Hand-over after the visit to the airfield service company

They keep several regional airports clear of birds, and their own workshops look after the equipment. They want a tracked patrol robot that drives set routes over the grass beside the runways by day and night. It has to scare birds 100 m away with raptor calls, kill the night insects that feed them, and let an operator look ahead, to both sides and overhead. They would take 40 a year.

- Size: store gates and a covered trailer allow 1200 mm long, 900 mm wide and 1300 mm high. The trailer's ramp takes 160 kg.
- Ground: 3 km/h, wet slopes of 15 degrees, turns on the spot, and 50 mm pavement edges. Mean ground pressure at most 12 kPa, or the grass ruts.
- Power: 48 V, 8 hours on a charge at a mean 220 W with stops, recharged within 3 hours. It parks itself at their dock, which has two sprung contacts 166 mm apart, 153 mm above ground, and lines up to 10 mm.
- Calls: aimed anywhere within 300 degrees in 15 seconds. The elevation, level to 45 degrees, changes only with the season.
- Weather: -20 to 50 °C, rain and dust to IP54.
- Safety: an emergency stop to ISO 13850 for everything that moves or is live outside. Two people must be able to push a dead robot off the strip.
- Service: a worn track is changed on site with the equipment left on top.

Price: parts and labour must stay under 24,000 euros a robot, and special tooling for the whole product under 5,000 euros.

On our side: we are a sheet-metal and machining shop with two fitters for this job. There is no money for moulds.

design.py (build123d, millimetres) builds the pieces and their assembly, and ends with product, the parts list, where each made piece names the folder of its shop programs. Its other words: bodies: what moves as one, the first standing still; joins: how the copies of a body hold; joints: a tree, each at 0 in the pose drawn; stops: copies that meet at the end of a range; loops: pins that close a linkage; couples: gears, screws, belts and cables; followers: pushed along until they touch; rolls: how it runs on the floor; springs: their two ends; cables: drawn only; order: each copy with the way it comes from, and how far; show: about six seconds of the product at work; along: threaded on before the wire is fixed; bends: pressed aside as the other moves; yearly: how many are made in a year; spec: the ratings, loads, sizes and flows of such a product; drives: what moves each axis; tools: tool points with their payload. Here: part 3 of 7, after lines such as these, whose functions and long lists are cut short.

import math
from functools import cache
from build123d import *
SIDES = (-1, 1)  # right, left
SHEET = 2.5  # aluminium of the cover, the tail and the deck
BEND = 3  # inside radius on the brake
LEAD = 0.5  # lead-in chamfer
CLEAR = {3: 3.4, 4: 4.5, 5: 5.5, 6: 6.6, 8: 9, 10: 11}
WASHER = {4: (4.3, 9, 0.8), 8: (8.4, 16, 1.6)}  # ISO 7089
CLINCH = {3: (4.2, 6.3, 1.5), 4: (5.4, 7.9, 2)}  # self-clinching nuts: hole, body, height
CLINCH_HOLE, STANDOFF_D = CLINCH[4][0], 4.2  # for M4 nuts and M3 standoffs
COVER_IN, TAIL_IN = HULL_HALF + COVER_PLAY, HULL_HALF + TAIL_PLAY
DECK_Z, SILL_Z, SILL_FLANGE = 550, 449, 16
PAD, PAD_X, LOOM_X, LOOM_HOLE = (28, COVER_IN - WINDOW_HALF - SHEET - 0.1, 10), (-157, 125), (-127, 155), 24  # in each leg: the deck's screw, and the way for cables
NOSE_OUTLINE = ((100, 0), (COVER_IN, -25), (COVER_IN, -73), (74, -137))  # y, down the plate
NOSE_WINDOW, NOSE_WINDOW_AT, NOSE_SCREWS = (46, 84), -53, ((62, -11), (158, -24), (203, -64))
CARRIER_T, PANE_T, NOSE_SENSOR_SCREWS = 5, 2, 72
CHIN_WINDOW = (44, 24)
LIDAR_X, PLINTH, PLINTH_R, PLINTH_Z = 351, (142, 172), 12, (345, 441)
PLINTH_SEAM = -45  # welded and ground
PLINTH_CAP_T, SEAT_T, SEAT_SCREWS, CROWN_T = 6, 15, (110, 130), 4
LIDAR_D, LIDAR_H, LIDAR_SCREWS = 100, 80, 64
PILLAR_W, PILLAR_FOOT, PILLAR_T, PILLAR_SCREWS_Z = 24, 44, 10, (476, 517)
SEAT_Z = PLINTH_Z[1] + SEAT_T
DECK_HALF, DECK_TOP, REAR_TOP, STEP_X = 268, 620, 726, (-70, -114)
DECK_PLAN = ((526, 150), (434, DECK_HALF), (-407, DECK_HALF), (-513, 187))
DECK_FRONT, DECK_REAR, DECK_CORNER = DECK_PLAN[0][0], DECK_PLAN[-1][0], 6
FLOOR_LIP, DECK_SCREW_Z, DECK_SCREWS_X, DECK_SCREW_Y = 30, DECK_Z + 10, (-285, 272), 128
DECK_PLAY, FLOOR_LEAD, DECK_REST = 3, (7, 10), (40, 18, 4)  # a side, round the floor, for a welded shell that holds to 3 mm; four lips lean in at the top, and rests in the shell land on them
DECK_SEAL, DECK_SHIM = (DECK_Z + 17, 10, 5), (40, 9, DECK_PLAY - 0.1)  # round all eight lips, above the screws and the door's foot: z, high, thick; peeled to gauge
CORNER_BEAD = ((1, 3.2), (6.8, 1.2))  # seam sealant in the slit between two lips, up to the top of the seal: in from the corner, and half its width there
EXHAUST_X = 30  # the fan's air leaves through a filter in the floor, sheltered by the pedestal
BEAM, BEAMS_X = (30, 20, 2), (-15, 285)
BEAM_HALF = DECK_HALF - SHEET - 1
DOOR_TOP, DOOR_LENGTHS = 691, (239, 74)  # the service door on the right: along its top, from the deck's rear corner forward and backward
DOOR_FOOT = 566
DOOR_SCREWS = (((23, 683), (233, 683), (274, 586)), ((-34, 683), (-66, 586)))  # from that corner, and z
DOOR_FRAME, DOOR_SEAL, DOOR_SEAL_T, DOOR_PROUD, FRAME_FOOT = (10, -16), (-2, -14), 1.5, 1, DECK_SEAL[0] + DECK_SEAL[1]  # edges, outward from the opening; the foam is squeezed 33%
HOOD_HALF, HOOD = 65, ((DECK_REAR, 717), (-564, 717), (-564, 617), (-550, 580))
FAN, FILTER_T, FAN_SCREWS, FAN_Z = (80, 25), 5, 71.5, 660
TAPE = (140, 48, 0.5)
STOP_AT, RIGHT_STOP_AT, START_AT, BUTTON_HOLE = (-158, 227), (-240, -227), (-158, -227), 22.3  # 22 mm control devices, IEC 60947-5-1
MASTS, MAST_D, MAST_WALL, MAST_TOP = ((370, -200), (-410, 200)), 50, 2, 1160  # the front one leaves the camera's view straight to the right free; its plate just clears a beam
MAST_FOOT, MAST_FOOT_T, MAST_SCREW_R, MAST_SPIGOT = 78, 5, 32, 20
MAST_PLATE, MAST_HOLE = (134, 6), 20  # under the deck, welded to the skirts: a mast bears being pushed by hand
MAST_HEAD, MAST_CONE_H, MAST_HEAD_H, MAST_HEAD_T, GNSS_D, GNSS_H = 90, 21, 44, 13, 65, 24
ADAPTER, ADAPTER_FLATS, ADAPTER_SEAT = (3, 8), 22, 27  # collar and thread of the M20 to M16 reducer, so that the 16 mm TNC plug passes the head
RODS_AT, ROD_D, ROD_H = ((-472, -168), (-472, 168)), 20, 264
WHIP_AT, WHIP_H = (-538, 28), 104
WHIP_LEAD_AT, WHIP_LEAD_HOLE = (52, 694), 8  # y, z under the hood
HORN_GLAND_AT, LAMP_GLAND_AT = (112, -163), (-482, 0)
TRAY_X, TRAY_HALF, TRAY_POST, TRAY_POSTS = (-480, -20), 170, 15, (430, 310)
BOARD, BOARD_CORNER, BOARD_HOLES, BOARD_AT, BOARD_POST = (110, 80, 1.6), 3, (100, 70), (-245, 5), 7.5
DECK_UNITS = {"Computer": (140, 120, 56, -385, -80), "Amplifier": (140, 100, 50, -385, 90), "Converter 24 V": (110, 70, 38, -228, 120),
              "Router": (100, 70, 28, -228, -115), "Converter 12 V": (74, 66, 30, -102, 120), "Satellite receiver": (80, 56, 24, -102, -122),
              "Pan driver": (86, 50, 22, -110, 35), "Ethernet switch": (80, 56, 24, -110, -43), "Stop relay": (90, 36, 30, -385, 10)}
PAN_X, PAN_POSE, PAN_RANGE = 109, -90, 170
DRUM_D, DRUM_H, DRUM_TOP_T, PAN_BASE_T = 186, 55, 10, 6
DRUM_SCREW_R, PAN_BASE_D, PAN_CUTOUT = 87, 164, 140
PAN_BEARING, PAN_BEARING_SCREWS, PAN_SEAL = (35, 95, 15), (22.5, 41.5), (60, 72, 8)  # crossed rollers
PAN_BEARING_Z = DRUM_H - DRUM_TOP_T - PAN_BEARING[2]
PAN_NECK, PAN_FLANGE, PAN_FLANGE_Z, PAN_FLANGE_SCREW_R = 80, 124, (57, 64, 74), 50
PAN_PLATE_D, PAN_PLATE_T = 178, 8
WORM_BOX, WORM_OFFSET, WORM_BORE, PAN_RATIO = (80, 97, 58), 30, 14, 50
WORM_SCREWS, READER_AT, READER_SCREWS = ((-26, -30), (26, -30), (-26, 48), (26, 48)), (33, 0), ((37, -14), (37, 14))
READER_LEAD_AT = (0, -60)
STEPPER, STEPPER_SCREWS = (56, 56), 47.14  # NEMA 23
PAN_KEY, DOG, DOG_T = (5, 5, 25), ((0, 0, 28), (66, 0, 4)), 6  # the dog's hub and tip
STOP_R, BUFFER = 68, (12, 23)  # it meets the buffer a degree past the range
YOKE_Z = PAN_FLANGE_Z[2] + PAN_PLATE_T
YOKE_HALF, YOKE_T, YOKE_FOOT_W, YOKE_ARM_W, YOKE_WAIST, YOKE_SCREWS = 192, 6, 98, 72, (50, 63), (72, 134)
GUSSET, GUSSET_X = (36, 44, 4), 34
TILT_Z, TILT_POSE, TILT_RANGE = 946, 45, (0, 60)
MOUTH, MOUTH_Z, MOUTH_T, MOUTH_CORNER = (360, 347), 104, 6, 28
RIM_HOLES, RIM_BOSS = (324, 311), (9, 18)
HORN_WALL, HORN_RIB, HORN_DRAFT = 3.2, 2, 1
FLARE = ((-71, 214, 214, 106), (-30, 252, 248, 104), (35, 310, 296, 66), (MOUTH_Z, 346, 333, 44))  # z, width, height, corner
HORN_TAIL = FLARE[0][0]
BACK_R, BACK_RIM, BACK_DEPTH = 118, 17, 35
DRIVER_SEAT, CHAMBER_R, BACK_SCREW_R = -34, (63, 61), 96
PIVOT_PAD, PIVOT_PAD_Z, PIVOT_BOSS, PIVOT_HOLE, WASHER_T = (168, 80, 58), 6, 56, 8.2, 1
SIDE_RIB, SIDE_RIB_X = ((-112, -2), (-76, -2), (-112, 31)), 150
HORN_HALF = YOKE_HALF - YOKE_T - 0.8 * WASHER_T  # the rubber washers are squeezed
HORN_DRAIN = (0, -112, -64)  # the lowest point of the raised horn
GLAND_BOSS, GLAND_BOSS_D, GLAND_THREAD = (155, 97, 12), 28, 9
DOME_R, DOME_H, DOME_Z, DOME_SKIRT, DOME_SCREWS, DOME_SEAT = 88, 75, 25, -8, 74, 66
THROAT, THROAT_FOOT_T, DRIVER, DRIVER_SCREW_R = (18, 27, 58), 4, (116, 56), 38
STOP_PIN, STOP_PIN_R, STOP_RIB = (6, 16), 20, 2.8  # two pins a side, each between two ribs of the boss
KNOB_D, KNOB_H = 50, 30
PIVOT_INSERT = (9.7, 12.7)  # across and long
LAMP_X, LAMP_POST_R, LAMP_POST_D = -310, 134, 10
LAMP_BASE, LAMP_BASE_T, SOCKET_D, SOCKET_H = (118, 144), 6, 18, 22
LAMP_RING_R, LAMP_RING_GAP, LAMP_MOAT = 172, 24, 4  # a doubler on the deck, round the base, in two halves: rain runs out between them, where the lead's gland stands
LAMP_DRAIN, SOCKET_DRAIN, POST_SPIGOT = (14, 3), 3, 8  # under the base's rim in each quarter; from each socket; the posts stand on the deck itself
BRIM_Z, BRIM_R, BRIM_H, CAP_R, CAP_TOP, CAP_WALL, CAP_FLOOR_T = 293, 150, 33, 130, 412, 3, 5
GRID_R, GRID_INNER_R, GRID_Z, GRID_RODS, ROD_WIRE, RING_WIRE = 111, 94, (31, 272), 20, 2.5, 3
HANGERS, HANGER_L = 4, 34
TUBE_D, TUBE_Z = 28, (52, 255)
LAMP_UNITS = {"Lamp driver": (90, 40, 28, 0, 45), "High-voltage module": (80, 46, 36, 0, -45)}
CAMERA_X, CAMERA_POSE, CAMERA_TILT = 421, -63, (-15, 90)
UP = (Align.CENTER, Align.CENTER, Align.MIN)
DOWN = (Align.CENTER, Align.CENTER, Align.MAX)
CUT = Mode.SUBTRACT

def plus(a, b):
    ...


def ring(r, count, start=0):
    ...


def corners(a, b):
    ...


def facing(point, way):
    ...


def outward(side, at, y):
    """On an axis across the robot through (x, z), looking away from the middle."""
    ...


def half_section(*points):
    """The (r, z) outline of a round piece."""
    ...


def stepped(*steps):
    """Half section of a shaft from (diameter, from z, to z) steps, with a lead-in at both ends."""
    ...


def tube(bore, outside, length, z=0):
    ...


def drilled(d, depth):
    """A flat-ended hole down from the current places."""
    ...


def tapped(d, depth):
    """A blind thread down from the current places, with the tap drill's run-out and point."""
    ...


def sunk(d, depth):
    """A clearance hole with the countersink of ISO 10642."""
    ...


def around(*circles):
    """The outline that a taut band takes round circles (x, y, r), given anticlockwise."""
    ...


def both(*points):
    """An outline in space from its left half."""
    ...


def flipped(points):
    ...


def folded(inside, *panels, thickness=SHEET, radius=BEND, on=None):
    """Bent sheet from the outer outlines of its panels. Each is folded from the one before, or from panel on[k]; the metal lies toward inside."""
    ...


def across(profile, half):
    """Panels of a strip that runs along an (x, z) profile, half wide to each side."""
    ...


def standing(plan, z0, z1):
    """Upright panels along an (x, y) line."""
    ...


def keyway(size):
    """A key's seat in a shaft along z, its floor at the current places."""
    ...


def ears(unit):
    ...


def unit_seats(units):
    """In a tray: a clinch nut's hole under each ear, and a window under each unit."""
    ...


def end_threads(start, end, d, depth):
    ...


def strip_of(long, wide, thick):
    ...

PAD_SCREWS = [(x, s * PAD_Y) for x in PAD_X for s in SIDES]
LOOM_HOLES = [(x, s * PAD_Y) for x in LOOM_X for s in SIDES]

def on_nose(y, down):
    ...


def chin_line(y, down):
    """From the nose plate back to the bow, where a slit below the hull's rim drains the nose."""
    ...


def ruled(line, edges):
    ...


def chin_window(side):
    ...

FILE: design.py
def make_chin():
    (edge, top), (keel, low) = NOSE_OUTLINE[2:]
    with BuildPart() as chin:
        add(folded(on_nose(0, 0), *ruled(chin_line, [(-edge, top), (-keel, low), (keel, low), (edge, top)])))
        with BuildSketch(*[chin_window(s) for s in SIDES]):
            RectangleRounded(*CHIN_WINDOW, 2)
        extrude(amount=-SHEET, mode=CUT)
    return chin.part


NOSE_SCREW_PLACES = [(s * y, down) for s in SIDES for y, down in NOSE_SCREWS]
SENSOR_SCREW_PLACES = [(s * NOSE_SENSOR_SCREWS / 2, NOSE_WINDOW_AT) for s in SIDES]


def make_nose_plate():
    half = [(y + SHEET * (y == COVER_IN), down) for y, down in NOSE_OUTLINE]
    with BuildPart() as plate:
        with BuildSketch() as outline:
            Polygon(*half[::-1], *[(-y, down) for y, down in half], align=None)
            fillet(outline.vertices(), 3)
            with Locations((0, NOSE_WINDOW_AT)):
                RectangleRounded(*NOSE_WINDOW, 2, mode=CUT)
            with Locations(*NOSE_SCREW_PLACES):
                Circle(CLEAR[3] / 2, mode=CUT)
        extrude(amount=SHEET)
    return plate.part


PANE = (NOSE_WINDOW[0] + 10, NOSE_WINDOW[1] + 4)


def make_sensor_carrier():
    (y0, v0), (y1, v1), (y2, v2) = NOSE_SCREWS
    half = [(y0 + 30, v0 + 7), (y2 + 6, v1 - 5), (y2 + 6, v2 - 6), (y2 - 7, v2 - 6), (y2 - 7, v1 - 18), (y1 - 8, v1 - 9), (y0 - 14, v1 - 9), (y0 - 14, NOSE_WINDOW_AT - 54)]
    with BuildPart() as carrier:
        with BuildSketch() as outline:
            Polygon(*half[::-1], *[(-y, v) for y, v in half], align=None)
            fillet(outline.vertices(), 3)
            with Locations((0, NOSE_WINDOW_AT)):
                RectangleRounded(PANE[0] + 0.6, PANE[1] + 0.6, 2, mode=CUT)
            with Locations(*NOSE_SCREW_PLACES, *SENSOR_SCREW_PLACES):
                Circle(3 / 2, mode=CUT)
        extrude(amount=-CARRIER_T)
    return carrier.part


def make_nose_window():
    with BuildPart() as pane:
        with BuildSketch():
            RectangleRounded(*PANE, 2)
        extrude(amount=-PANE_T)
    return pane.part


def make_obstacle_sensor():
    with BuildPart() as sensor:
        Box(PANE[0] + 4, PANE[1] + 2, 26, align=DOWN)
        Box(NOSE_SENSOR_SCREWS + 10, 20, 4, align=DOWN)
        with GridLocations(0, 28, 1, 3):
            drilled(16, 2)  # lenses
        with GridLocations(NOSE_SENSOR_SCREWS, 0, 2, 1):
            Hole(CLEAR[3] / 2)
    return sensor.part


def make_ground_sensor():
    with BuildPart() as sensor:
        Box(CHIN_WINDOW[0] + 10, CHIN_WINDOW[1] + 10, 14, align=DOWN)
        with GridLocations(20, 0, 2, 1):
            drilled(16, 2)  # transducers
    return sensor.part


# ================================================================ Lidar mount: x and y from the lidar's axis

PILLAR_Y = PLINTH[1] / 2 - PILLAR_T / 2 - 2
HANGER_Y = PILLAR_Y - PILLAR_T
PILLAR_H = DECK_Z - CROWN_T - SEAT_Z - 1
PILLAR_FEET = corners(28, 2 * PILLAR_Y)


def plinth_wall(end, seam):
    x, y = end * PLINTH[0] / 2, PLINTH[1] / 2
    with BuildPart() as wall:
        add(folded((0, 0, 0), *standing([(seam, -y), (x, -y), (x, y), (seam, y)], 0, PLINTH_Z[1] - PLINTH_Z[0]), radius=PLINTH_R - SHEET))
    return wall.part


def make_plinth_front():
    return plinth_wall(1, PLINTH_SEAM)


def make_plinth_back():
    return plinth_wall(-1, PLINTH_SEAM)


def make_plinth_cap():
    with BuildPart() as cap:
        with BuildSketch():
            RectangleRounded(PLINTH[0] - 2 * SHEET - 0.2, PLINTH[1] - 2 * SHEET - 0.2, PLINTH_R - SHEET)
            Circle(45, mode=CUT)
            with Locations(*corners(*SEAT_SCREWS)):
                Circle(5 / 2, mode=CUT)
        extrude(amount=-PLINTH_CAP_T)
    return cap.part


def make_lidar_seat():
    """One half; the two meet under the lidar."""
    with BuildPart() as seat:
        with BuildSketch():
            RectangleRounded(*PLINTH, PLINTH_R)
            Circle(22, mode=CUT)
            split(bisect_by=Plane((0, 0.2, 0), z_dir=(0, 1, 0)))
        extrude(amount=SEAT_T)
        with Locations(*[(*p, SEAT_T) for p in corners(*SEAT_SCREWS)[1::2]]):
            sunk(5, SEAT_T)
        with Locations(*[facing((*p, 0), (0, 0, -1)) for p in PILLAR_FEET[1::2]]):
            sunk(4, SEAT_T)
        with Locations(facing((0, LIDAR_SCREWS / 2, 0), (0, 0, -1))):
            sunk(5, SEAT_T)  # flush, so that seat and lidar slide out from under the deck
    return seat.part


def make_lidar():
    r = LIDAR_D / 2
    with BuildPart() as lidar:
        revolve(half_section((0, 0), (r, 0), (r, 10), (r - 1, 10), (r - 1, LIDAR_H - 8), (r, LIDAR_H - 8), (r, LIDAR_H - 2), (r - 2, LIDAR_H), (0, LIDAR_H)), Axis.Z)
        with Locations(*[facing((0, s * LIDAR_SCREWS / 2, 0), (0, 0, -1)) for s in SIDES]):
            drilled(5, 12)
    return lidar.part


def make_pillar():
    """Stands on the seat: drawn in x and height, about its middle plane."""
    flare = (PILLAR_FOOT - PILLAR_W) / 2
    with BuildPart() as pillar:
        with BuildSketch():
            Rectangle(PILLAR_FOOT, PILLAR_H, align=(Align.CENTER, Align.MIN))
            with Locations(*[(s * (PILLAR_W + PILLAR_FOOT) / 2, PILLAR_H / 2 + 3) for s in SIDES]):
                RectangleRounded(PILLAR_FOOT, PILLAR_H - 14, flare - 1, mode=CUT)
        extrude(amount=PILLAR_T / 2, both=True)
        with Locations(*[(0, z - SEAT_Z, PILLAR_T / 2) for z in PILLAR_SCREWS_Z]):
            CounterBoreHole(CLEAR[5] / 2, 5, 5.5)
        with Locations(*[facing((x, 0, 0), (0, -1, 0)) for x, _ in PILLAR_FEET[::2]]):
            tapped(4, 6)
    return pillar.part


def make_hanger():
    """Hangs from the crown behind a pillar: drawn in x and height, about its middle plane."""
    with BuildPart() as hanger:
        with BuildSketch():
            with Locations((0, 1)):
                Rectangle(PILLAR_W, PILLAR_H, align=(Align.CENTER, Align.MIN))
            with Locations(*[(0, z - SEAT_Z) for z in PILLAR_SCREWS_Z]):
                Circle(5 / 2, mode=CUT)
        extrude(amount=PILLAR_T / 2, both=True)
        with Locations(facing((0, PILLAR_H + 1, 0), (0, 1, 0))):
            tapped(6, 12)
    return hanger.part


def make_crown():
    with BuildPart() as crown:
        with BuildSketch():
            RectangleRounded(PLINTH[0] - 20, PLINTH[1], PLINTH_R)
            with GridLocations(0, 2 * HANGER_Y, 1, 2):
                Circle(CLEAR[6] / 2, mode=CUT)
        extrude(amount=-CROWN_T)
    return crown.part


# ================================================================ Deck

MAST_SCREWS = [plus(mast, p) for mast in MASTS for p in ring(MAST_SCREW_R, 4, 45)]
TRAY_POST_PLACES = [plus((sum(TRAY_X) / 2, 0), p) for p in corners(*TRAY_POSTS)]

LAMP_POSTS = ring(LAMP_POST_R, 4)
CAMERA_SCREWS = ring(46, 3)
DRUM_SCREWS, BASE_SCREWS = ring(DRUM_SCREW_R, 6, 50), ring(76, 2, 140)
VENTS = ((470, -70), (470, 70))
FAN_PLANE = Plane((DECK_REAR + SHEET, 0, FAN_Z), x_dir=(0, 1, 0), z_dir=(1, 0, 0))
DECK_SCREWS = [*[outward(s, (x, DECK_SCREW_Z), DECK_HALF) for s in SIDES for x in DECK_SCREWS_X],
               *[Location(Plane((x, s * DECK_SCREW_Y, DECK_SCREW_Z), x_dir=(0, 1, 0), z_dir=(x, 0, 0))) for x in (DECK_FRONT, DECK_REAR) for s in SIDES]]


def deck_plan(inset, corner=DECK_CORNER):
    with BuildSketch() as plan:
        Polygon(*DECK_PLAN, *[(x, -y) for x, y in DECK_PLAN[::-1]], align=None)
        offset(amount=-inset, kind=Kind.INTERSECTION)
        fillet(plan.vertices(), corner)
    return plan.sketch


def skirt(side, seam):
    """Half of the deck's wall, from the middle of the front round to the seam in the rear."""
    nose, front, rear, tail = [(x, side * y) for x, y in DECK_PLAN]
    flank = [(x, front[1], z) for x, z in ((front[0], DECK_Z), (rear[0], DECK_Z), (rear[0], REAR_TOP), (STEP_X[1], REAR_TOP), (STEP_X[0], DECK_TOP), (front[0], DECK_TOP))]
    with BuildPart() as wall:
        add(folded((0, 0, DECK_TOP), *standing([(DECK_FRONT, 0), nose, front], DECK_Z, DECK_TOP), flank, *standing([rear, tail, (DECK_REAR, seam)], DECK_Z, REAR_TOP), radius=DECK_CORNER))
        with Locations(*DECK_SCREWS):
            drilled(CLEAR[4], SHEET)
        with Locations(FAN_PLANE):
            drilled(FAN[0] - 6, SHEET)
            with Locations(*corners(FAN_SCREWS, FAN_SCREWS)):
                drilled(CLINCH_HOLE, SHEET)
        with Locations(facing((DECK_REAR, *WHIP_LEAD_AT), (-1, 0, 0))):
            drilled(WHIP_LEAD_HOLE, SHEET)
    return wall.part


DOOR_CORNER = Vector(DECK_PLAN[2][0], -DECK_HALF)
DOOR_PLANES = [Plane(DOOR_CORNER, x_dir=along, z_dir=along.cross(Vector(0, 0, 1))) for along in (Vector(1, 0), DOOR_CORNER - Vector(DECK_REAR, -DECK_PLAN[3][1]))]
DOOR_SCREW_PLACES = [Location(plane) * Pos(*p) for plane, places in zip(DOOR_PLANES, DOOR_SCREWS) for p in places]


def door_opening(grow, foot):
    """The door's outline, so much larger, swept through both faces of the corner. Its front edge leans as the deck's step does."""
    top, lean = DOOR_TOP + grow, (STEP_X[0] - STEP_X[1]) / (REAR_TOP - DECK_TOP)
    front = lambda z: (DOOR_LENGTHS[0] + grow * math.hypot(1, lean) + lean * (DOOR_TOP - z), z)
    rear = -DOOR_LENGTHS[1] - grow
    with BuildPart() as opening:
        for plane, points in zip(DOOR_PLANES, ([(-5, foot), front(foot), front(top), (-5, top)], [(rear, foot), (5, foot), (5, top), (rear, top)])):
            with BuildSketch(plane) as outline:
                Polygon(*points, align=None)
                fillet(outline.vertices().filter_by(lambda v: abs(v.X) > 6), 3)
            extrude(amount=10, both=True)
    return opening.part


def corner_sheet(out, thickness):
    """A sheet round the door's corner, its outer face so far out from the skirt's."""
    flank, tail = DOOR_PLANES
    corner = DOOR_CORNER + (flank.z_dir + tail.z_dir) * (out / (1 + flank.z_dir.dot(tail.z_dir)))
    plan = [tuple(p)[:2] for p in (corner + flank.x_dir * 2 * DOOR_LENGTHS[0], corner, corner - tail.x_dir * 2 * DOOR_LENGTHS[1])]
    return folded((0, 0, DECK_TOP), *standing(plan, DECK_Z, REAR_TOP), thickness=thickness, radius=DECK_CORNER + SHEET + out - thickness)


def door_border(edges, out, thickness):
    """Along the top and both ends of the opening; the deck's seal closes its foot."""
    return (corner_sheet(out, thickness) & door_opening(edges[0], FRAME_FOOT)) - door_opening(edges[1], DECK_Z)


def make_service_door():
    blank = corner_sheet(DOOR_PROUD, SHEET) & door_opening(-0.6, DOOR_FOOT + 0.6)
    with BuildPart() as door:
        add(blank)
        with Locations(*[at * Pos(0, 0, DOOR_PROUD) for at in DOOR_SCREW_PLACES]):
            sunk(3, SHEET)
    return door.part


def make_door_frame():
    blank = door_border(DOOR_FRAME, -SHEET, SHEET)
    with BuildPart() as frame:
        add(blank)
        with Locations(*DOOR_SCREW_PLACES):
            drilled(CLINCH[3][0], 3 * SHEET)
    return frame.part


def make_door_seal():
    blank = door_border(DOOR_SEAL, DOOR_SEAL_T - SHEET, DOOR_SEAL_T)
    with BuildPart() as seal:
        add(blank)
        with Locations(*DOOR_SCREW_PLACES):
            drilled(CLEAR[4], 2 * SHEET)
    return seal.part


def make_right_skirt():
    wall, opening = skirt(-1, HOOD_HALF), door_opening(0, DOOR_FOOT)
    with BuildPart() as right:
        add(wall)
        add(opening, mode=CUT)
    return right.part


def make_left_skirt():
    return skirt(1, HOOD_HALF)


def make_deck_top():
    profile = [(DECK_FRONT, DECK_TOP), (STEP_X[0], DECK_TOP), (STEP_X[1], REAR_TOP), (DECK_REAR, REAR_TOP)]
    holes = [([STOP_AT, RIGHT_STOP_AT, START_AT], BUTTON_HOLE), (MASTS, MAST_HOLE + 6), (MAST_SCREWS, CLEAR[4]), ([*RODS_AT, HORN_GLAND_AT], 16.3), ([LAMP_GLAND_AT], 12.3),
             ([plus((LAMP_X, 0), p) for p in LAMP_POSTS], CLEAR[5]), ([(PAN_X, 0)], PAN_CUTOUT), ([plus((PAN_X, 0), p) for p in DRUM_SCREWS + BASE_SCREWS], CLEAR[5]),
             ([(CAMERA_X, 0)], 30), ([plus((CAMERA_X, 0), p) for p in CAMERA_SCREWS], CLEAR[4])]
    with BuildPart() as top:
        add(folded((LAMP_X, 0, 0), *across(profile, DECK_HALF)))
        extrude(deck_plan(SHEET), 2 * REAR_TOP, dir=(0, 0, 1), mode=Mode.INTERSECT)
        for places, d in holes:
            with Locations(*[(*p, REAR_TOP) for p in places]):
                drilled(d, REAR_TOP - DECK_Z)
    return top.part


def make_lamp_ring():
    """One half."""
    with BuildPart() as doubler:
        with BuildSketch() as outline:
            Circle(LAMP_RING_R)
            Circle(LAMP_BASE[1] + LAMP_MOAT, mode=CUT)
            split(bisect_by=Plane((0, LAMP_RING_GAP / 2, 0), z_dir=(0, 1, 0)))
            fillet(outline.vertices(), 2)
        extrude(amount=SHEET)
    return doubler.part


def make_deck_beam():
    wide, high, wall = BEAM
    with BuildPart() as beam:
        with BuildSketch(Plane.XZ):
            Rectangle(wide, high)
            Rectangle(wide - 2 * wall, high - 2 * wall, mode=CUT)
        extrude(amount=BEAM_HALF, both=True)
    return beam.part


REST_IN, REST_Z = SHEET + DECK_REST[1] / 2, DECK_Z + FLOOR_LIP + FLOOR_LEAD[1]


def make_deck_rest():
    return strip_of(*DECK_REST)


def make_hood():
    with BuildPart() as hood:
        add(folded((0, 0, FAN_Z), *across(HOOD, HOOD_HALF - SHEET)))
        with Locations((*WHIP_AT, HOOD[0][1])):
            drilled(8.3, SHEET)
    return hood.part


def make_hood_cheek():
    with BuildPart() as cheek:
        with BuildSketch() as outline:
            Polygon(*HOOD, (DECK_REAR, HOOD[-1][1]), align=None)
            fillet(outline.vertices().group_by(Axis.X)[0], BEND + SHEET)
        extrude(amount=SHEET)
    return cheek.part


def floor_plan(inset=0):
    """The outer corners of the floor's lips, from the right rear round by the front."""
    plan = [Vector(x, -y) for x, y in DECK_PLAN[::-1]] + [Vector(p) for p in DECK_PLAN]
    ways = [(b - a).normalized().rotate(Axis.Z, 90) for a, b in zip(plan, plan[1:] + plan[:1])]
    return [p + (a + b) * ((SHEET + DECK_PLAY + inset) / (1 + a.dot(b))) for p, a, b in zip(plan, ways[-1:] + ways[:-1], ways)]


def make_deck_floor():
    """A pan with a lip on every edge; sealant closes the slits and bend reliefs at its corners."""
    plan, top, (lean, high) = floor_plan(), DECK_Z + FLOOR_LIP, FLOOR_LEAD
    lips, leads = [], []
    for k, (a, b) in enumerate(zip(plan, plan[1:] + plan[:1])):
        along = (b - a).normalized()
        ends = [tuple(p)[:2] for p in (a + along * (SHEET + 0.5), b - along * (SHEET + 0.5))]
        lips += standing(ends, DECK_Z, top)
        if k % 2:
            leads += [[*lips[-1][2:], *[plus(p, (*tuple(along.rotate(Axis.Z, 90) * lean)[:2], high)) for p in lips[-1][:1:-1]]]]
    holes = [(PAD_SCREWS, CLEAR[8]), (LOOM_HOLES, LOOM_HOLE), ([(LIDAR_X, s * HANGER_Y) for s in SIDES], CLEAR[6]), (TRAY_POST_PLACES, CLEAR[4]), (VENTS, 12.3), ([(EXHAUST_X, 0)], FAN[0] - 6)]
    with BuildPart() as floor:
        add(folded((0, 0, DECK_TOP), [(p.X, p.Y, DECK_Z) for p in plan], *lips, *leads, on=(*[0] * len(lips), 2, 4, 6, 8)))
        for places, d in holes:
            with Locations(*[(*p, DECK_Z + SHEET) for p in places]):
                drilled(d, SHEET)
        with Locations(*DECK_SCREWS):
            drilled(CLINCH_HOLE, 3 * SHEET + DECK_PLAY)
    return floor.part


def make_deck_seal():
    """A hollow sponge profile, stuck round the floor's lips; the shell squeezes it by 40%."""
    _, high, thick = DECK_SEAL
    with BuildPart() as seal:
        extrude(deck_plan(SHEET + DECK_PLAY - thick, DECK_CORNER + thick) - deck_plan(SHEET + DECK_PLAY), high, dir=(0, 0, 1))
    return seal.part


def make_corner_bead():
    with BuildPart() as bead:
        with BuildSketch():
            Polygon((0, 0), *[(x, -y) for x, y in CORNER_BEAD], *CORNER_BEAD[::-1], align=None)
        extrude(amount=FRAME_FOOT - DECK_Z)
    return bead.part


def make_deck_shim():
    with BuildPart() as shim:
        Box(*DECK_SHIM, align=UP)
        Hole(CLEAR[4] / 2)
    return shim.part


BOARD_SCREWS = [plus(BOARD_AT, p) for p in corners(*BOARD_HOLES)]


def make_deck_tray():
    with BuildPart() as tray:
        with BuildSketch():
            with Locations((sum(TRAY_X) / 2, 0)):
                RectangleRounded(TRAY_X[1] - TRAY_X[0], 2 * TRAY_HALF, 8)
            for places, d in ((TRAY_POST_PLACES, CLEAR[4]), (BOARD_SCREWS, STANDOFF_D)):
                with Locations(*places):
                    Circle(d / 2, mode=CUT)
            unit_seats(DECK_UNITS)
        extrude(amount=-SHEET)
    return tray.part


def make_rubber_mount():
    with BuildPart() as mount:
        Cylinder(TRAY_POST / 2, TRAY_POST, align=UP)
        Hole(4 / 2)
    return mount.part


def make_payload_board():
    with BuildPart() as board:
        with BuildSketch():
            RectangleRounded(*BOARD[:2], BOARD_CORNER)
            with Locations(*corners(*BOARD_HOLES)):
                Circle(3.2 / 2, mode=CUT)
        extrude(amount=BOARD[2])
    return board.part


def make_fan():
    size, deep = FAN
    with BuildPart() as fan:
        with BuildSketch():
            RectangleRounded(size, size, 4)
            Circle(size / 2 - 2, mode=CUT)
            Circle(16)
            with PolarLocations(size / 4, 7):
                Rectangle(size / 2 - 2, 4, rotation=8)
            with Locations(*corners(FAN_SCREWS, FAN_SCREWS)):
                Circle(CLEAR[4] / 2, mode=CUT)
        extrude(amount=deep)
    return fan.part


def make_fan_filter():
    """Outside the skirt, under the hood, and again under the floor; its mat pulls out sideways."""
    with BuildPart() as mat:
        with BuildSketch():
            RectangleRounded(FAN[0] + 6, FAN[0] + 6, 4)
            with Locations(*corners(FAN_SCREWS, FAN_SCREWS)):
                Circle(4.5, mode=CUT)
        extrude(amount=FILTER_T)
        with Locations((0, 0, FILTER_T)):
            drilled(FAN[0] - 4, 2)
    return mat.part


def make_vent():
    with BuildPart() as vent:
        revolve(half_section((0, 6), (8, 6), (9, 5), (9, 0), (6, 0), (6, -10), (4, -10), (4, 3), (0, 3)), Axis.Z)
    return vent.part


def make_grommet(hole, panel):
    lip, bore = hole / 2 + 2.5, hole / 2 - 1.5
    with BuildPart() as grommet:
        revolve(half_section((bore, -1.5), (lip, -1.5), (lip, 0), (hole / 2, 0), (hole / 2, panel), (lip, panel), (lip, panel + 1.5), (bore, panel + 1.5)), Axis.Z)
    return grommet.part


def make_reflector():
    with BuildPart() as tape:
        Box(*TAPE, align=UP)
    return tape.part


def control_body(collar, high):
    """The body of a 22 mm control device: collar on the panel, threaded neck and contact block below."""
    with BuildPart() as body:
        revolve(half_section((0, -46), (10.5, -46), (10.5, -14), (11, -14), (11, 0), (collar / 2, 0), (collar / 2, high - 1), (collar / 2 - 1, high), (0, high)), Axis.Z)
    return body.part


def make_stop_body():
    return control_body(32, 14)


def make_stop_head():
    with BuildPart() as head:
        revolve(half_section((0, 14), (11, 14), (11, 18), (19, 18), (19, 32), (17, 35), (10, 36), (0, 36)), Axis.Z)
        with Locations((0, 0, 29)):
            with PolarLocations(19.6, 16):
                Cylinder(1.5, 8, align=UP, mode=CUT)
    return head.part


def make_start_body():
    return control_body(50, 15)


def make_start_dome():
    with BuildPart() as lens:
        with Locations((0, 0, 15)):
            Cylinder(24, 25, align=UP)
        fillet(lens.edges().sort_by(Axis.Z)[-1], 18)
    return lens.part


def make_rod_antenna():
    with BuildPart() as rod:
        revolve(half_section((0, -12), (8, -12), (8, 0), (ROD_D / 2, 0), (ROD_D / 2, 22), (ROD_D / 2 + 1.5, 22), (ROD_D / 2 + 1.5, 40), (ROD_D / 2, 41), (ROD_D / 2, ROD_H - 1), (ROD_D / 2 - 1, ROD_H), (0, ROD_H)), Axis.Z)
    return rod.part


def make_whip_antenna():
    with BuildPart() as whip:
        revolve(half_section((0, -9), (4, -9), (4, 0), (7, 0), (7, 14), (4.5, 18), (3, WHIP_H - 2), (2, WHIP_H), (0, WHIP_H)), Axis.Z)
    return whip.part


# ================================================================ Satellite masts

MAST_BORE = MAST_D - 2 * MAST_WALL
MAST_NECK_Z = MAST_TOP - GNSS_H - MAST_HEAD_H
MAST_FEET = (DECK_TOP, REAR_TOP)
MAST_LENGTHS = [MAST_NECK_Z - z - MAST_FOOT_T for z in MAST_FEET]


def make_mast_foot():
    with BuildPart() as foot:
        revolve(stepped((MAST_FOOT, 0, MAST_FOOT_T), (MAST_BORE - 0.2, MAST_FOOT_T, MAST_FOOT_T + MAST_SPIGOT)), Axis.Z)
        Hole(MAST_HOLE / 2)
        with PolarLocations(MAST_SCREW_R, 4, 45):
            Hole(CLEAR[4] / 2)
    return foot.part


def mast_plate(mast):
    side, thick = MAST_PLATE
    corner = deck_plan(SHEET)
    with BuildPart() as plate:
        with BuildSketch():
            with Locations(mast):
                RectangleRounded(side, side, 10)
                Circle(MAST_HOLE / 2, mode=CUT)
                with PolarLocations(MAST_SCREW_R, 4, 45):
                    Circle(4 / 2, mode=CUT)
            add(corner, mode=Mode.INTERSECT)
            with Locations(*RODS_AT):
                Circle(18, mode=CUT)
        extrude(amount=-thick)
    return plate.part


def make_front_mast_plate():
    return mast_plate(MASTS[0])


def make_rear_mast_plate():
    return mast_plate(MASTS[1])


def make_front_mast():
    return tube(MAST_BORE, MAST_D, MAST_LENGTHS[0])


def make_rear_mast():
    return tube(MAST_BORE, MAST_D, MAST_LENGTHS[1])


def make_mast_head():
    spigot, r, seat = MAST_BORE / 2 - 0.1, MAST_HEAD / 2, MAST_HEAD_H - ADAPTER[0] - LEAD
    with BuildPart() as head:
        revolve(half_section((spigot - 2.5, -MAST_SPIGOT), (spigot - LEAD, -MAST_SPIGOT), (spigot, LEAD - MAST_SPIGOT), (spigot, 0), (MAST_D / 2, 0), (r, MAST_CONE_H), (r, MAST_HEAD_H - LEAD),
                             (r - LEAD, MAST_HEAD_H), (ADAPTER_SEAT / 2, MAST_HEAD_H), (ADAPTER_SEAT / 2, seat), (20 / 2, seat), (20 / 2, MAST_HEAD_H - MAST_HEAD_T), (spigot - 2.5, MAST_HEAD_H - MAST_HEAD_T)), Axis.Z)
    return head.part


def make_antenna_adapter():
    with BuildPart() as adapter:
        with BuildSketch():
            RegularPolygon(ADAPTER_FLATS / 2, 6, major_radius=False)
        extrude(amount=-ADAPTER[0])
        Cylinder(20 / 2, sum(ADAPTER), align=DOWN)
        Hole(16 / 2)
    return adapter.part


def make_antenna_base():
    with BuildPart() as base:
        revolve(half_section((0, -16), (8, -16), (8, 0), (MAST_HEAD / 2 - 1, 0), (MAST_HEAD / 2 - 1, 2), (GNSS_D / 2 + 1, 2), (GNSS_D / 2 + 1, 9), (0, 9)), Axis.Z)
    return base.part


def make_antenna_dome():
    with BuildPart() as dome:
        with Locations((0, 0, 9)):
            Cylinder(GNSS_D / 2, GNSS_H - 9, align=UP)
        fillet(dome.edges().sort_by(Axis.Z)[-1], 9)
    return dome.part


# ================================================================ Horn pan: z from the front deck, on the pan axis

WORM_MOTOR = Plane((WORM_BOX[0] / 2 + 15, WORM_OFFSET, -WORM_BOX[2] / 2 - 2), x_dir=(0, 1, 0), z_dir=(1, 0, 0))
OUTER_RING_SCREWS = ring(PAN_BEARING_SCREWS[1], 8, 22.5)
SPINDLE_TOP = PAN_FLANGE_Z[1] - 2


def make_pan_drum():
    r, ceiling, seat = DRUM_D / 2, DRUM_H - DRUM_TOP_T, PAN_BEARING[1] / 2 + 0.02
    with BuildPart() as drum:
        revolve(half_section((PAN_BASE_D / 2, 0), (r, 0), (r, DRUM_H - 4), (r - 1.2, DRUM_H - 1.2), (r - 4, DRUM_H), (PAN_SEAL[1] / 2 + LEAD, DRUM_H), (PAN_SEAL[1] / 2, DRUM_H - LEAD), (PAN_SEAL[1] / 2, ceiling),
                             (seat, ceiling), (seat, ceiling - 3 + LEAD), (seat + LEAD, ceiling - 3), (PAN_BASE_D / 2, ceiling - 3)), Axis.Z)
        with Locations(*[facing((*p, 0), (0, 0, -1)) for p in DRUM_SCREWS]):
            tapped(5, 11)
        with Locations(*[facing((*p, ceiling), (0, 0, -1)) for p in OUTER_RING_SCREWS]):
            tapped(4, 6.3)
    return drum.part


def make_pan_base():
    """Centred in the drum's mouth; the worm reducer hangs from it."""
    with BuildPart() as base:
        with BuildSketch():
            Circle(PAN_BASE_D / 2 - 0.15)
            Circle(12, mode=CUT)
            for places, d in (([*WORM_SCREWS, *BASE_SCREWS], 5), (READER_SCREWS, 3), ([(-STOP_R, 0)], 6), ([READER_LEAD_AT], 12)):
                with Locations(*places):
                    Circle(d / 2, mode=CUT)
        extrude(amount=PAN_BASE_T)
    return base.part


def roller_track(r, gap):
    """The V in which the crossed rollers run, from z = 0 up."""
    middle, deep = PAN_BEARING[2] / 2, 4.24
    return [(r + gap, 0), (r + gap, middle - deep), (r + max(gap, 0) + deep, middle), (r + gap, middle + deep), (r + gap, 2 * middle)]


def make_pan_bearing_outer():
    _, outside, wide = PAN_BEARING
    with BuildPart() as outer:
        revolve(half_section(*roller_track(33, 0.25), (outside / 2 - 0.75, wide), (outside / 2, wide - 0.75), (outside / 2, 0.75), (outside / 2 - 0.75, 0)), Axis.Z)
        with Locations((0, 0, wide)):
            with PolarLocations(PAN_BEARING_SCREWS[1], 8):
                CounterBoreHole(CLEAR[4] / 2, 4, 4.4)
    return outer.part


def make_pan_bearing_inner():
    bore, _, wide = PAN_BEARING
    with BuildPart() as inner:
        revolve(half_section(*roller_track(33, -0.25), (bore / 2 + 0.75, wide), (bore / 2, wide - 0.75), (bore / 2, 0.75), (bore / 2 + 0.75, 0)), Axis.Z)
        with PolarLocations(PAN_BEARING_SCREWS[0], 8):
            Hole(4 / 2)
    return inner.part


PAN_KEY_Z = -WORM_BOX[2] / 2


def make_pan_spindle():
    face, pilot = PAN_BEARING_Z + PAN_BEARING[2], PAN_BEARING_Z + 7
    with BuildPart() as spindle:
        revolve(stepped((WORM_BORE, -46, PAN_BASE_T), (15, PAN_BASE_T, pilot), (PAN_BEARING[0] - 0.03, pilot, face), (PAN_SEAL[0], face, SPINDLE_TOP)), Axis.Z)
        with PolarLocations(PAN_BEARING_SCREWS[0], 8):
            Hole(CLEAR[4] / 2)
        with Locations((WORM_BORE / 2 - 3, 0, PAN_KEY_Z)):
            keyway(PAN_KEY)
    return spindle.part


def make_pan_flange():
    """Its neck is the rain skirt over the seal."""
    low, step, top = PAN_FLANGE_Z
    recess = PAN_SEAL[0] / 2 + 0.03
    with BuildPart() as flange:
        revolve(half_section((0, SPINDLE_TOP), (recess, SPINDLE_TOP), (recess, low + LEAD), (recess + LEAD, low), (PAN_NECK / 2, low), (PAN_NECK / 2, step), (PAN_FLANGE / 2 - LEAD, step),
                             (PAN_FLANGE / 2, step + LEAD), (PAN_FLANGE / 2, top), (0, top)), Axis.Z)
        with Locations(*[(*p, top) for p in ring(PAN_BEARING_SCREWS[0], 8)]):
            CounterBoreHole(CLEAR[4] / 2, 4, 5)
        with Locations(*[(*p, top) for p in ring(PAN_FLANGE_SCREW_R, 6)]):
            drilled(6, top - step)
    return flange.part


def make_pan_plate():
    with BuildPart() as plate:
        with BuildSketch():
            Circle(PAN_PLATE_D / 2)
            with Locations(*corners(*YOKE_SCREWS)):
                Circle(8 / 2, mode=CUT)
        extrude(amount=PAN_PLATE_T)
        with Locations(*[(*p, PAN_PLATE_T) for p in ring(PAN_FLANGE_SCREW_R, 6)]):
            sunk(6, PAN_PLATE_T)
    return plate.part


def make_worm_case():
    long, wide, high = WORM_BOX
    with BuildPart() as case:
        with BuildSketch():
            with Locations((0, (wide - long) / 2)):
                RectangleRounded(long, wide, 12)
        extrude(amount=-high)
        with Locations(WORM_MOTOR):
            Box(STEPPER[0], STEPPER[0], 24, align=DOWN)
            drilled(38.1, 2)
            drilled(17.6, long)
            with Locations(*corners(STEPPER_SCREWS, STEPPER_SCREWS)):
                drilled(4, 10)
        Hole(21.1)
        with Locations(*WORM_SCREWS):
            Hole(CLEAR[5] / 2)
    return case.part


def make_worm_wheel():
    with BuildPart() as wheel:
        add(tube(WORM_BORE - 0.02, 42, WORM_BOX[2] - 1, 0.5 - WORM_BOX[2]))
        Box(WORM_BORE / 2 + 2.3, PAN_KEY[0], WORM_BOX[2], align=(Align.MIN, Align.CENTER, Align.MAX), mode=CUT)
    return wheel.part


def make_worm():
    with BuildPart() as worm:
        with Locations(WORM_MOTOR.offset(-3)):
            Cylinder(8.7, WORM_BOX[0] - 4, align=DOWN)
            drilled(8, 19)
    return worm.part


def make_stepper_case():
    size, long = STEPPER
    with BuildPart() as case:
        Box(size, size, long, align=UP)
        with Locations(*[(*p, 5) for p in corners(size, size)]):
            Box(19, 19, long, align=UP, mode=CUT)
        Cylinder(38.1 / 2, 1.6, align=DOWN)
        with Locations(*corners(STEPPER_SCREWS, STEPPER_SCREWS)):
            Hole(CLEAR[4] / 2)
        with Locations((0, 0, long - 6)):
            drilled(30.4, long - 14)
            drilled(8.1, long)
    return case.part


def make_stepper_rotor():
    with BuildPart() as rotor:
        revolve(stepped((8, -21, 9), (30, 9, STEPPER[1] - 7)), Axis.Z)
    return rotor.part


def make_encoder_ring():
    with BuildPart() as magnet:
        revolve(half_section((7.525, 0), (20.4, 0), (20.4, 10), (13.5, 10), (13.5, 13), (7.525, 13)), Axis.Z)
    return magnet.part


def make_encoder_reader():
    with BuildPart() as reader:
        with Locations(READER_AT):
            Box(24.6, 35, 10, align=UP)
        with Locations(*READER_SCREWS):
            Hole(CLEAR[3] / 2)
    return reader.part


DOG_SCREWS, DOG_Z = ring(PAN_BEARING_SCREWS[0], 4), PAN_BEARING_Z - WASHER[4][2] - DOG_T


def make_stop_dog():
    """Hangs from the bearing's inner ring, on washers that keep it off the outer one."""
    with BuildPart() as dog:
        with BuildSketch():
            add(around(*DOG))
            Circle(12, mode=CUT)
            with Locations(*DOG_SCREWS):
                Circle(CLEAR[4] / 2, mode=CUT)
        extrude(amount=DOG_T)
    return dog.part


def make_pan_stop():
    with BuildPart() as buffer:
        Cylinder(BUFFER[0] / 2, BUFFER[1], align=UP)
        Cylinder(6 / 2, PAN_BASE_T, align=DOWN)
    return buffer.part


# ================================================================ Yoke: z from its underside

PIVOT_H = TILT_Z - DECK_TOP - YOKE_Z


def make_yoke():
    foot, arm, (low, high) = YOKE_FOOT_W / 2, YOKE_ARM_W / 2, YOKE_WAIST
    cheek = [(x, YOKE_HALF, z) for x, z in ((foot, 0), (foot, low), (arm, high), (arm, PIVOT_H + arm), (-arm, PIVOT_H + arm), (-arm, high), (-foot, low), (-foot, 0))]
    with BuildPart() as yoke:
        add(folded((0, 0, PIVOT_H), both((foot, YOKE_HALF, 0), (-foot, YOKE_HALF, 0)), cheek, flipped(cheek), thickness=YOKE_T, radius=1.5 * YOKE_T, on=(0, 0)))
        fillet(yoke.edges().filter_by(Axis.Y).group_by(Axis.Z)[-1], arm - 1)
        for z, d in ((PIVOT_H, PIVOT_HOLE), *[(PIVOT_H + s * STOP_PIN_R, STOP_PIN[0]) for s in SIDES]):
            with Locations(outward(1, (0, z), 0)):
                Hole(d / 2, 2 * YOKE_HALF)
        with Locations(*corners(*YOKE_SCREWS)):
            Hole(CLEAR[8] / 2, 2 * YOKE_T)
    return yoke.part


def make_gusset():
    long, high, thick = GUSSET
    with BuildPart() as gusset:
        with BuildSketch():
            Polygon((10, 0), (long, 0), (long, 3), (3, high), (0, high), (0, 10), align=None)
        extrude(amount=thick / 2, both=True)
    return gusset.part


def make_friction_washer():
    with BuildPart() as washer:
        with BuildSketch():
            Circle(PIVOT_BOSS / 2)
            Circle(8.4 / 2, mode=CUT)
            with PolarLocations(0, 2):
                SlotArc(Edge.make_circle(STOP_PIN_R, start_angle=TILT_RANGE[0], end_angle=TILT_RANGE[1]), STOP_PIN[0] + 2, mode=CUT)
        extrude(amount=WASHER_T)
    return washer.part


def make_knob():
    with BuildPart() as knob:
        with BuildSketch(Plane.XY.offset(KNOB_H / 2)) as star:
            Circle(KNOB_D / 2)
            with PolarLocations(KNOB_D / 2 + 5, 6):
                Circle(10, mode=CUT)
            fillet(star.vertices(), 4)
        extrude(amount=KNOB_H / 2)
        revolve(half_section((0, 0), (KNOB_D / 2 + 1, 0), (KNOB_D / 2 + 1, KNOB_H - 9), (KNOB_D / 2 - 5, KNOB_H - 2), (10, KNOB_H), (0, KNOB_H)), Axis.Z, mode=Mode.INTERSECT)
        revolve(half_section((0, -20), (4, -20), (4, 0), (12, 0), (13, 17), (0, 17)), Axis.Z)
    return knob.part


# ================================================================ Horn: a hailing loudspeaker, bought complete

HORN_LEAD_AT, HORN_LEAD_IN = (70, 32), facing((138, 94, 47), (-0.87, -0.17, 0.46))
THROAT_Z = DRIVER_SEAT + HORN_WALL


def flare(wall):
    with BuildPart() as body:
        for z, wide, high, corner in FLARE:
            with BuildSketch(Plane.XY.offset(z)):
                RectangleRounded(wide - 2 * wall, high - 2 * wall, corner - wall)
        loft()
    return body.part


def chamber(wall):
    """The drum in the horn's floor that takes the driver from behind."""
    return Solid.revolve(half_section((0, HORN_TAIL - 1), (CHAMBER_R[0] + wall, HORN_TAIL - 1), (CHAMBER_R[1] + wall, DRIVER_SEAT + wall), (0, DRIVER_SEAT + wall)), 360, Axis.Z)


def pivot_pockets():
    """Sectors between the ribs of a pivot boss. The ribs are the tilt stops."""
    beside = STOP_PIN[0] / 2 + 0.2 + STOP_RIB / 2
    with BuildSketch() as pockets:
        Circle(PIVOT_BOSS / 2 - HORN_RIB)
        Circle(PIVOT_INSERT[0], mode=CUT)
        with Locations(*[Rot(0, 0, angle + turn) * Pos(PIVOT_BOSS / 4, s * beside) for s, angle in zip(SIDES, TILT_RANGE) for turn in (0, 180)]):
            Rectangle(PIVOT_BOSS / 2, STOP_RIB, mode=CUT)
        fillet(pockets.vertices(), 1.5)
    return pockets.sketch


def horn_side():
    """The left pivot pad, boss and rib, hollowed from the side."""
    with BuildSketch() as pad:
        with Locations((0, PIVOT_PAD_Z)):
            RectangleRounded(*PIVOT_PAD[1:], 8)
    with BuildSketch() as rib:
        Polygon(*SIDE_RIB, align=None)
        fillet(rib.vertices(), 4.5)
    with BuildSketch() as corners_of_pad:
        add(offset(pad.sketch, -HORN_RIB, mode=Mode.PRIVATE))
        Circle(PIVOT_BOSS / 2 + 0.8, mode=CUT)
        fillet(corners_of_pad.vertices().filter_by(lambda v: math.hypot(v.X, v.Y) < PIVOT_BOSS / 2 + 1), 1.5)
    root = 100  # all begin inside the flare
    grown = lambda x: (x - root) * math.tan(math.radians(HORN_DRAFT))
    outside = [extrude(Plane.YZ.offset(root) * offset(sketch, grown(x)), x - root, taper=HORN_DRAFT)
               for sketch, x in ((pad.sketch, PIVOT_PAD[0]), (Circle(PIVOT_BOSS / 2), HORN_HALF), (rib.sketch, SIDE_RIB_X))]
    pockets = [extrude(Plane.YZ.offset(x) * -face, x - root, taper=HORN_DRAFT)
               for sketch, x in ((corners_of_pad.sketch, PIVOT_PAD[0]), (pivot_pockets(), HORN_HALF), (offset(rib.sketch, -HORN_RIB), SIDE_RIB_X), (Circle(8.8 / 2), HORN_HALF)) for face in sketch.faces()]
    with BuildPart() as side:
        add(outside)
        add(pockets, mode=CUT)
        with Locations(facing((HORN_HALF, 0, 0), (1, 0, 0))):
            drilled(PIVOT_INSERT[0], PIVOT_INSERT[1] + 1)
    return side.part

def horn_shell():
    side, room = horn_side(), split(flare(HORN_WALL), Plane.XY.offset(HORN_TAIL + HORN_WALL)) - chamber(HORN_WALL)
    rise = MOUTH_Z - 1 - GLAND_BOSS[2]
    with BuildPart() as horn:
        with Locations(GLAND_BOSS):
            Cone(GLAND_BOSS_D / 2, GLAND_BOSS_D / 2 + 0.8, rise, align=UP)
            Cone(14.5 / 2, 14.5 / 2 - 0.8, rise, align=UP, mode=CUT)
        add([side, side.mirror(Plane.YZ)])
        add(flare(0))
        with BuildSketch(Plane.XY.offset(MOUTH_Z - MOUTH_T / 2)) as rim:
            Rectangle(*MOUTH)
            chamfer(rim.vertices(), MOUTH_CORNER)
            fillet(rim.vertices(), 14)
        extrude(amount=MOUTH_T / 2)
        extrude(rim.sketch, -MOUTH_T / 2, taper=72)
        add([room, chamber(0)], mode=CUT)
        with Locations(*[(*p, MOUTH_Z) for p in corners(*RIM_HOLES)]):
            Cone(RIM_BOSS[0] / 2 - 0.3, RIM_BOSS[0] / 2, RIM_BOSS[1], align=DOWN)
            Cone(2.2, 2, RIM_BOSS[1], align=DOWN, mode=CUT)
        with Locations((0, 0, THROAT_Z)):
            Cone(THROAT[0] + 0.1, THROAT[0], HORN_WALL, align=DOWN, mode=CUT)
            with PolarLocations(DRIVER_SCREW_R, 4):
                drilled(CLEAR[6], HORN_WALL)
        for places, d in ((ring(BACK_SCREW_R, 6), 4), ([HORN_LEAD_AT], 6)):
            with Locations(*[(*p, HORN_TAIL + HORN_WALL) for p in places]):
                drilled(d, HORN_WALL)
    return horn.part


def make_horn():
    shell = horn_shell()
    with BuildPart() as horn:
        add(shell)
        with Locations(HORN_LEAD_IN):
            drilled(6, 22)
        with Locations(facing(HORN_DRAIN, (0, -1, 0))):
            drilled(6, 10)
        with Locations(facing(GLAND_BOSS, (0, 0, -1))):  # M16 x 1.5
            drilled(16, GLAND_THREAD)
            drilled(14.5, GLAND_THREAD + 2.5)
    return horn.part


def make_horn_throat():
    """Leads the sound from the driver into the dome, and carries the dome."""
    mouth_r, top_r, top = THROAT
    foot = THROAT_Z + THROAT_FOOT_T
    with BuildPart() as throat:
        revolve(half_section((mouth_r, THROAT_Z), (CHAMBER_R[1], THROAT_Z), (CHAMBER_R[1], foot), (mouth_r + 3.5, foot), (top_r + 3, top), (top_r, top)), Axis.Z)
        with Locations(*[(*p, DOME_SEAT) for p in corners(DOME_SCREWS, DOME_SCREWS)]):
            Cylinder(6, DOME_SEAT - foot, align=DOWN)
            drilled(4, 12)
        with Locations(*[(*p, foot) for p in ring(DRIVER_SCREW_R, 4)]):
            drilled(CLEAR[6], THROAT_FOOT_T)
    return throat.part


def dome_section(wall, low):
    with BuildSketch(Plane.XZ) as section:
        with Locations((0, DOME_Z)):
            Ellipse(DOME_R - wall, DOME_H - wall)
            Rectangle(DOME_R, DOME_H, align=(Align.MIN, Align.MIN), mode=Mode.INTERSECT)
            Rectangle(DOME_R - wall, DOME_Z - low, align=(Align.MIN, Align.MAX))
    return section.sketch


def make_horn_dome():
    seat = DOME_Z + DOME_H - 16
    with BuildPart() as groove:
        revolve(dome_section(-1, DOME_SKIRT - 1) - dome_section(0.8, DOME_SKIRT - 2), Axis.Z, 1.4)
        Cylinder(54, 4 * DOME_H, mode=CUT)
    with BuildPart() as dome:
        revolve(dome_section(0, DOME_SKIRT) - dome_section(3.5, DOME_SKIRT - 1), Axis.Z)
        revolve(half_section((0, THROAT[2] + 4), (26, DOME_Z + DOME_H - 6), (0, DOME_Z + DOME_H - 2)), Axis.Z)  # turns the sound back
        with PolarLocations(0, 12, 15):
            add(groove.part, mode=CUT)
        with Locations(*[(*p, seat) for p in corners(DOME_SCREWS, DOME_SCREWS)]):
            Cylinder(6, seat - DOME_SEAT, align=DOWN)
            Cylinder(5, 12, align=UP, mode=CUT)
            drilled(CLEAR[4], seat - DOME_SEAT)
    return dome.part


def make_horn_back():
    rim, top, bore = HORN_TAIL - BACK_RIM, HORN_TAIL - BACK_DEPTH, BACK_SCREW_R - 6
    with BuildPart() as back:
        with BuildSketch(Plane.XZ):
            with BuildLine():
                Polyline((bore, rim), (bore, HORN_TAIL), (BACK_R - 1, HORN_TAIL), (BACK_R, HORN_TAIL - 1), (BACK_R, rim + 2), (BACK_R - 2, rim), (BACK_R - 16, rim))
                TangentArc((0, top), (BACK_R - 16, rim), tangent=(1, 0))
                TangentArc((0, top + 3.5), (bore, rim), tangent=(1, 0))
                Line((0, top), (0, top + 3.5))
            make_face()
        revolve(axis=Axis.Z)
        with Locations(*[(*p, HORN_TAIL) for p in ring(BACK_SCREW_R, 6)]):
            drilled(3.5, BACK_RIM - 3)
        with Locations((0, -(BACK_R + bore) / 2, HORN_TAIL)):
            Box(4, BACK_R - bore + 2, 2, align=DOWN, mode=CUT)  # drain
    return back.part


def make_horn_driver():
    d, deep = DRIVER
    with BuildPart() as driver:
        revolve(half_section((THROAT[0], 0), (d / 2 - 8, 0), (d / 2 - 8, -12), (d / 2, -12), (d / 2, -40), (d / 2 - 14, -deep), (0, -deep), (0, -24), (THROAT[0] - 6, -24)), Axis.Z)
        with PolarLocations(DRIVER_SCREW_R, 4):
            drilled(6, 14)
    return driver.part


# ================================================================ Insect lamp

CAP_FLOOR_Z = BRIM_Z + CAP_FLOOR_T
OUTER_RING_R, INNER_RING_R = GRID_R - (ROD_WIRE + RING_WIRE) / 2, GRID_INNER_R - (ROD_WIRE + RING_WIRE) / 2
OUTER_HANGERS = ring(OUTER_RING_R, HANGERS, 45 - 90 / GRID_RODS)
INNER_HANGERS = ring(INNER_RING_R, HANGERS, 22.5)
CAP_SCREWS = ring(BRIM_R - 11, 4, 20)
SOCKET_SCREWS = ring(28, 2)
LAMP_EARS = [p for unit in LAMP_UNITS.values() for p in ears(unit)]
CRANK = GRID_R - GRID_INNER_R
ROD_ENDS = (GRID_Z[0] - 4, GRID_Z[1] + 4)
CRANK_PATH = [(GRID_INNER_R, ROD_ENDS[0]), (GRID_INNER_R, GRID_Z[0] + 6), (GRID_R, GRID_Z[0] + 6 + CRANK), (GRID_R, GRID_Z[1] - 6 - CRANK), (GRID_INNER_R, GRID_Z[1] - 6), (GRID_INNER_R, ROD_ENDS[1])]
CRANK_BEND = 4


def make_lamp_base():
    with BuildPart() as base:
        with BuildSketch():
            Circle(LAMP_BASE[1])
            Circle(LAMP_BASE[0], mode=CUT)
            for turn in (0, 90):
                Rectangle(2 * LAMP_POST_R, 16, rotation=turn)
            Circle(24)
        extrude(amount=LAMP_BASE_T)
        with PolarLocations(LAMP_POST_R, 4):
            Cylinder(SOCKET_D / 2, SOCKET_H, align=UP)
            Box(5, SOCKET_D + 16, SOCKET_H - 8, align=UP)
            Hole(POST_SPIGOT / 2 + 0.2)
            with Locations(facing((0, 0, LAMP_BASE_T + SOCKET_DRAIN / 2 + 0.2), (1, 0, 0))):
                drilled(SOCKET_DRAIN, SOCKET_D)
        with PolarLocations(sum(LAMP_BASE) / 2, 4, 45):
            Box(LAMP_BASE[1] - LAMP_BASE[0] + 4, *LAMP_DRAIN, align=UP, mode=CUT)
        with Locations(*[(*p, SOCKET_H) for p in LAMP_POSTS]):
            drilled(LAMP_POST_D + 0.4, SOCKET_H - LAMP_BASE_T)
        with Locations(Rot(180, 0, 0)):
            CounterBoreHole(2, 4, 3.2)
    return base.part


def make_tube_holder():
    with BuildPart() as holder:
        with Locations((0, 0, LAMP_BASE_T)):
            Cylinder(11, TUBE_Z[0] - LAMP_BASE_T, align=UP)
            Cylinder(1.4, 14, align=UP, mode=CUT)
        with Locations((0, 0, TUBE_Z[0] - 6)):
            with PolarLocations(0, 3):
                Box(TUBE_D / 2 + 3.5, 7, 6, align=(Align.MIN, Align.CENTER, Align.MIN))
            with PolarLocations(TUBE_D / 2 + 0.3, 3):
                Box(3.2, 7, 28, align=(Align.MIN, Align.CENTER, Align.MIN))
    return holder.part


def make_lamp_post():
    """Its spigot passes the base, so that the sealed screw clamps metal only; the shoulder keeps the base down."""
    with BuildPart() as post:
        revolve(stepped((POST_SPIGOT, 0, LAMP_BASE_T + 0.05), (LAMP_POST_D, LAMP_BASE_T + 0.05, BRIM_Z)), Axis.Z)
        end_threads(0, BRIM_Z, 5, 10)
    return post.part
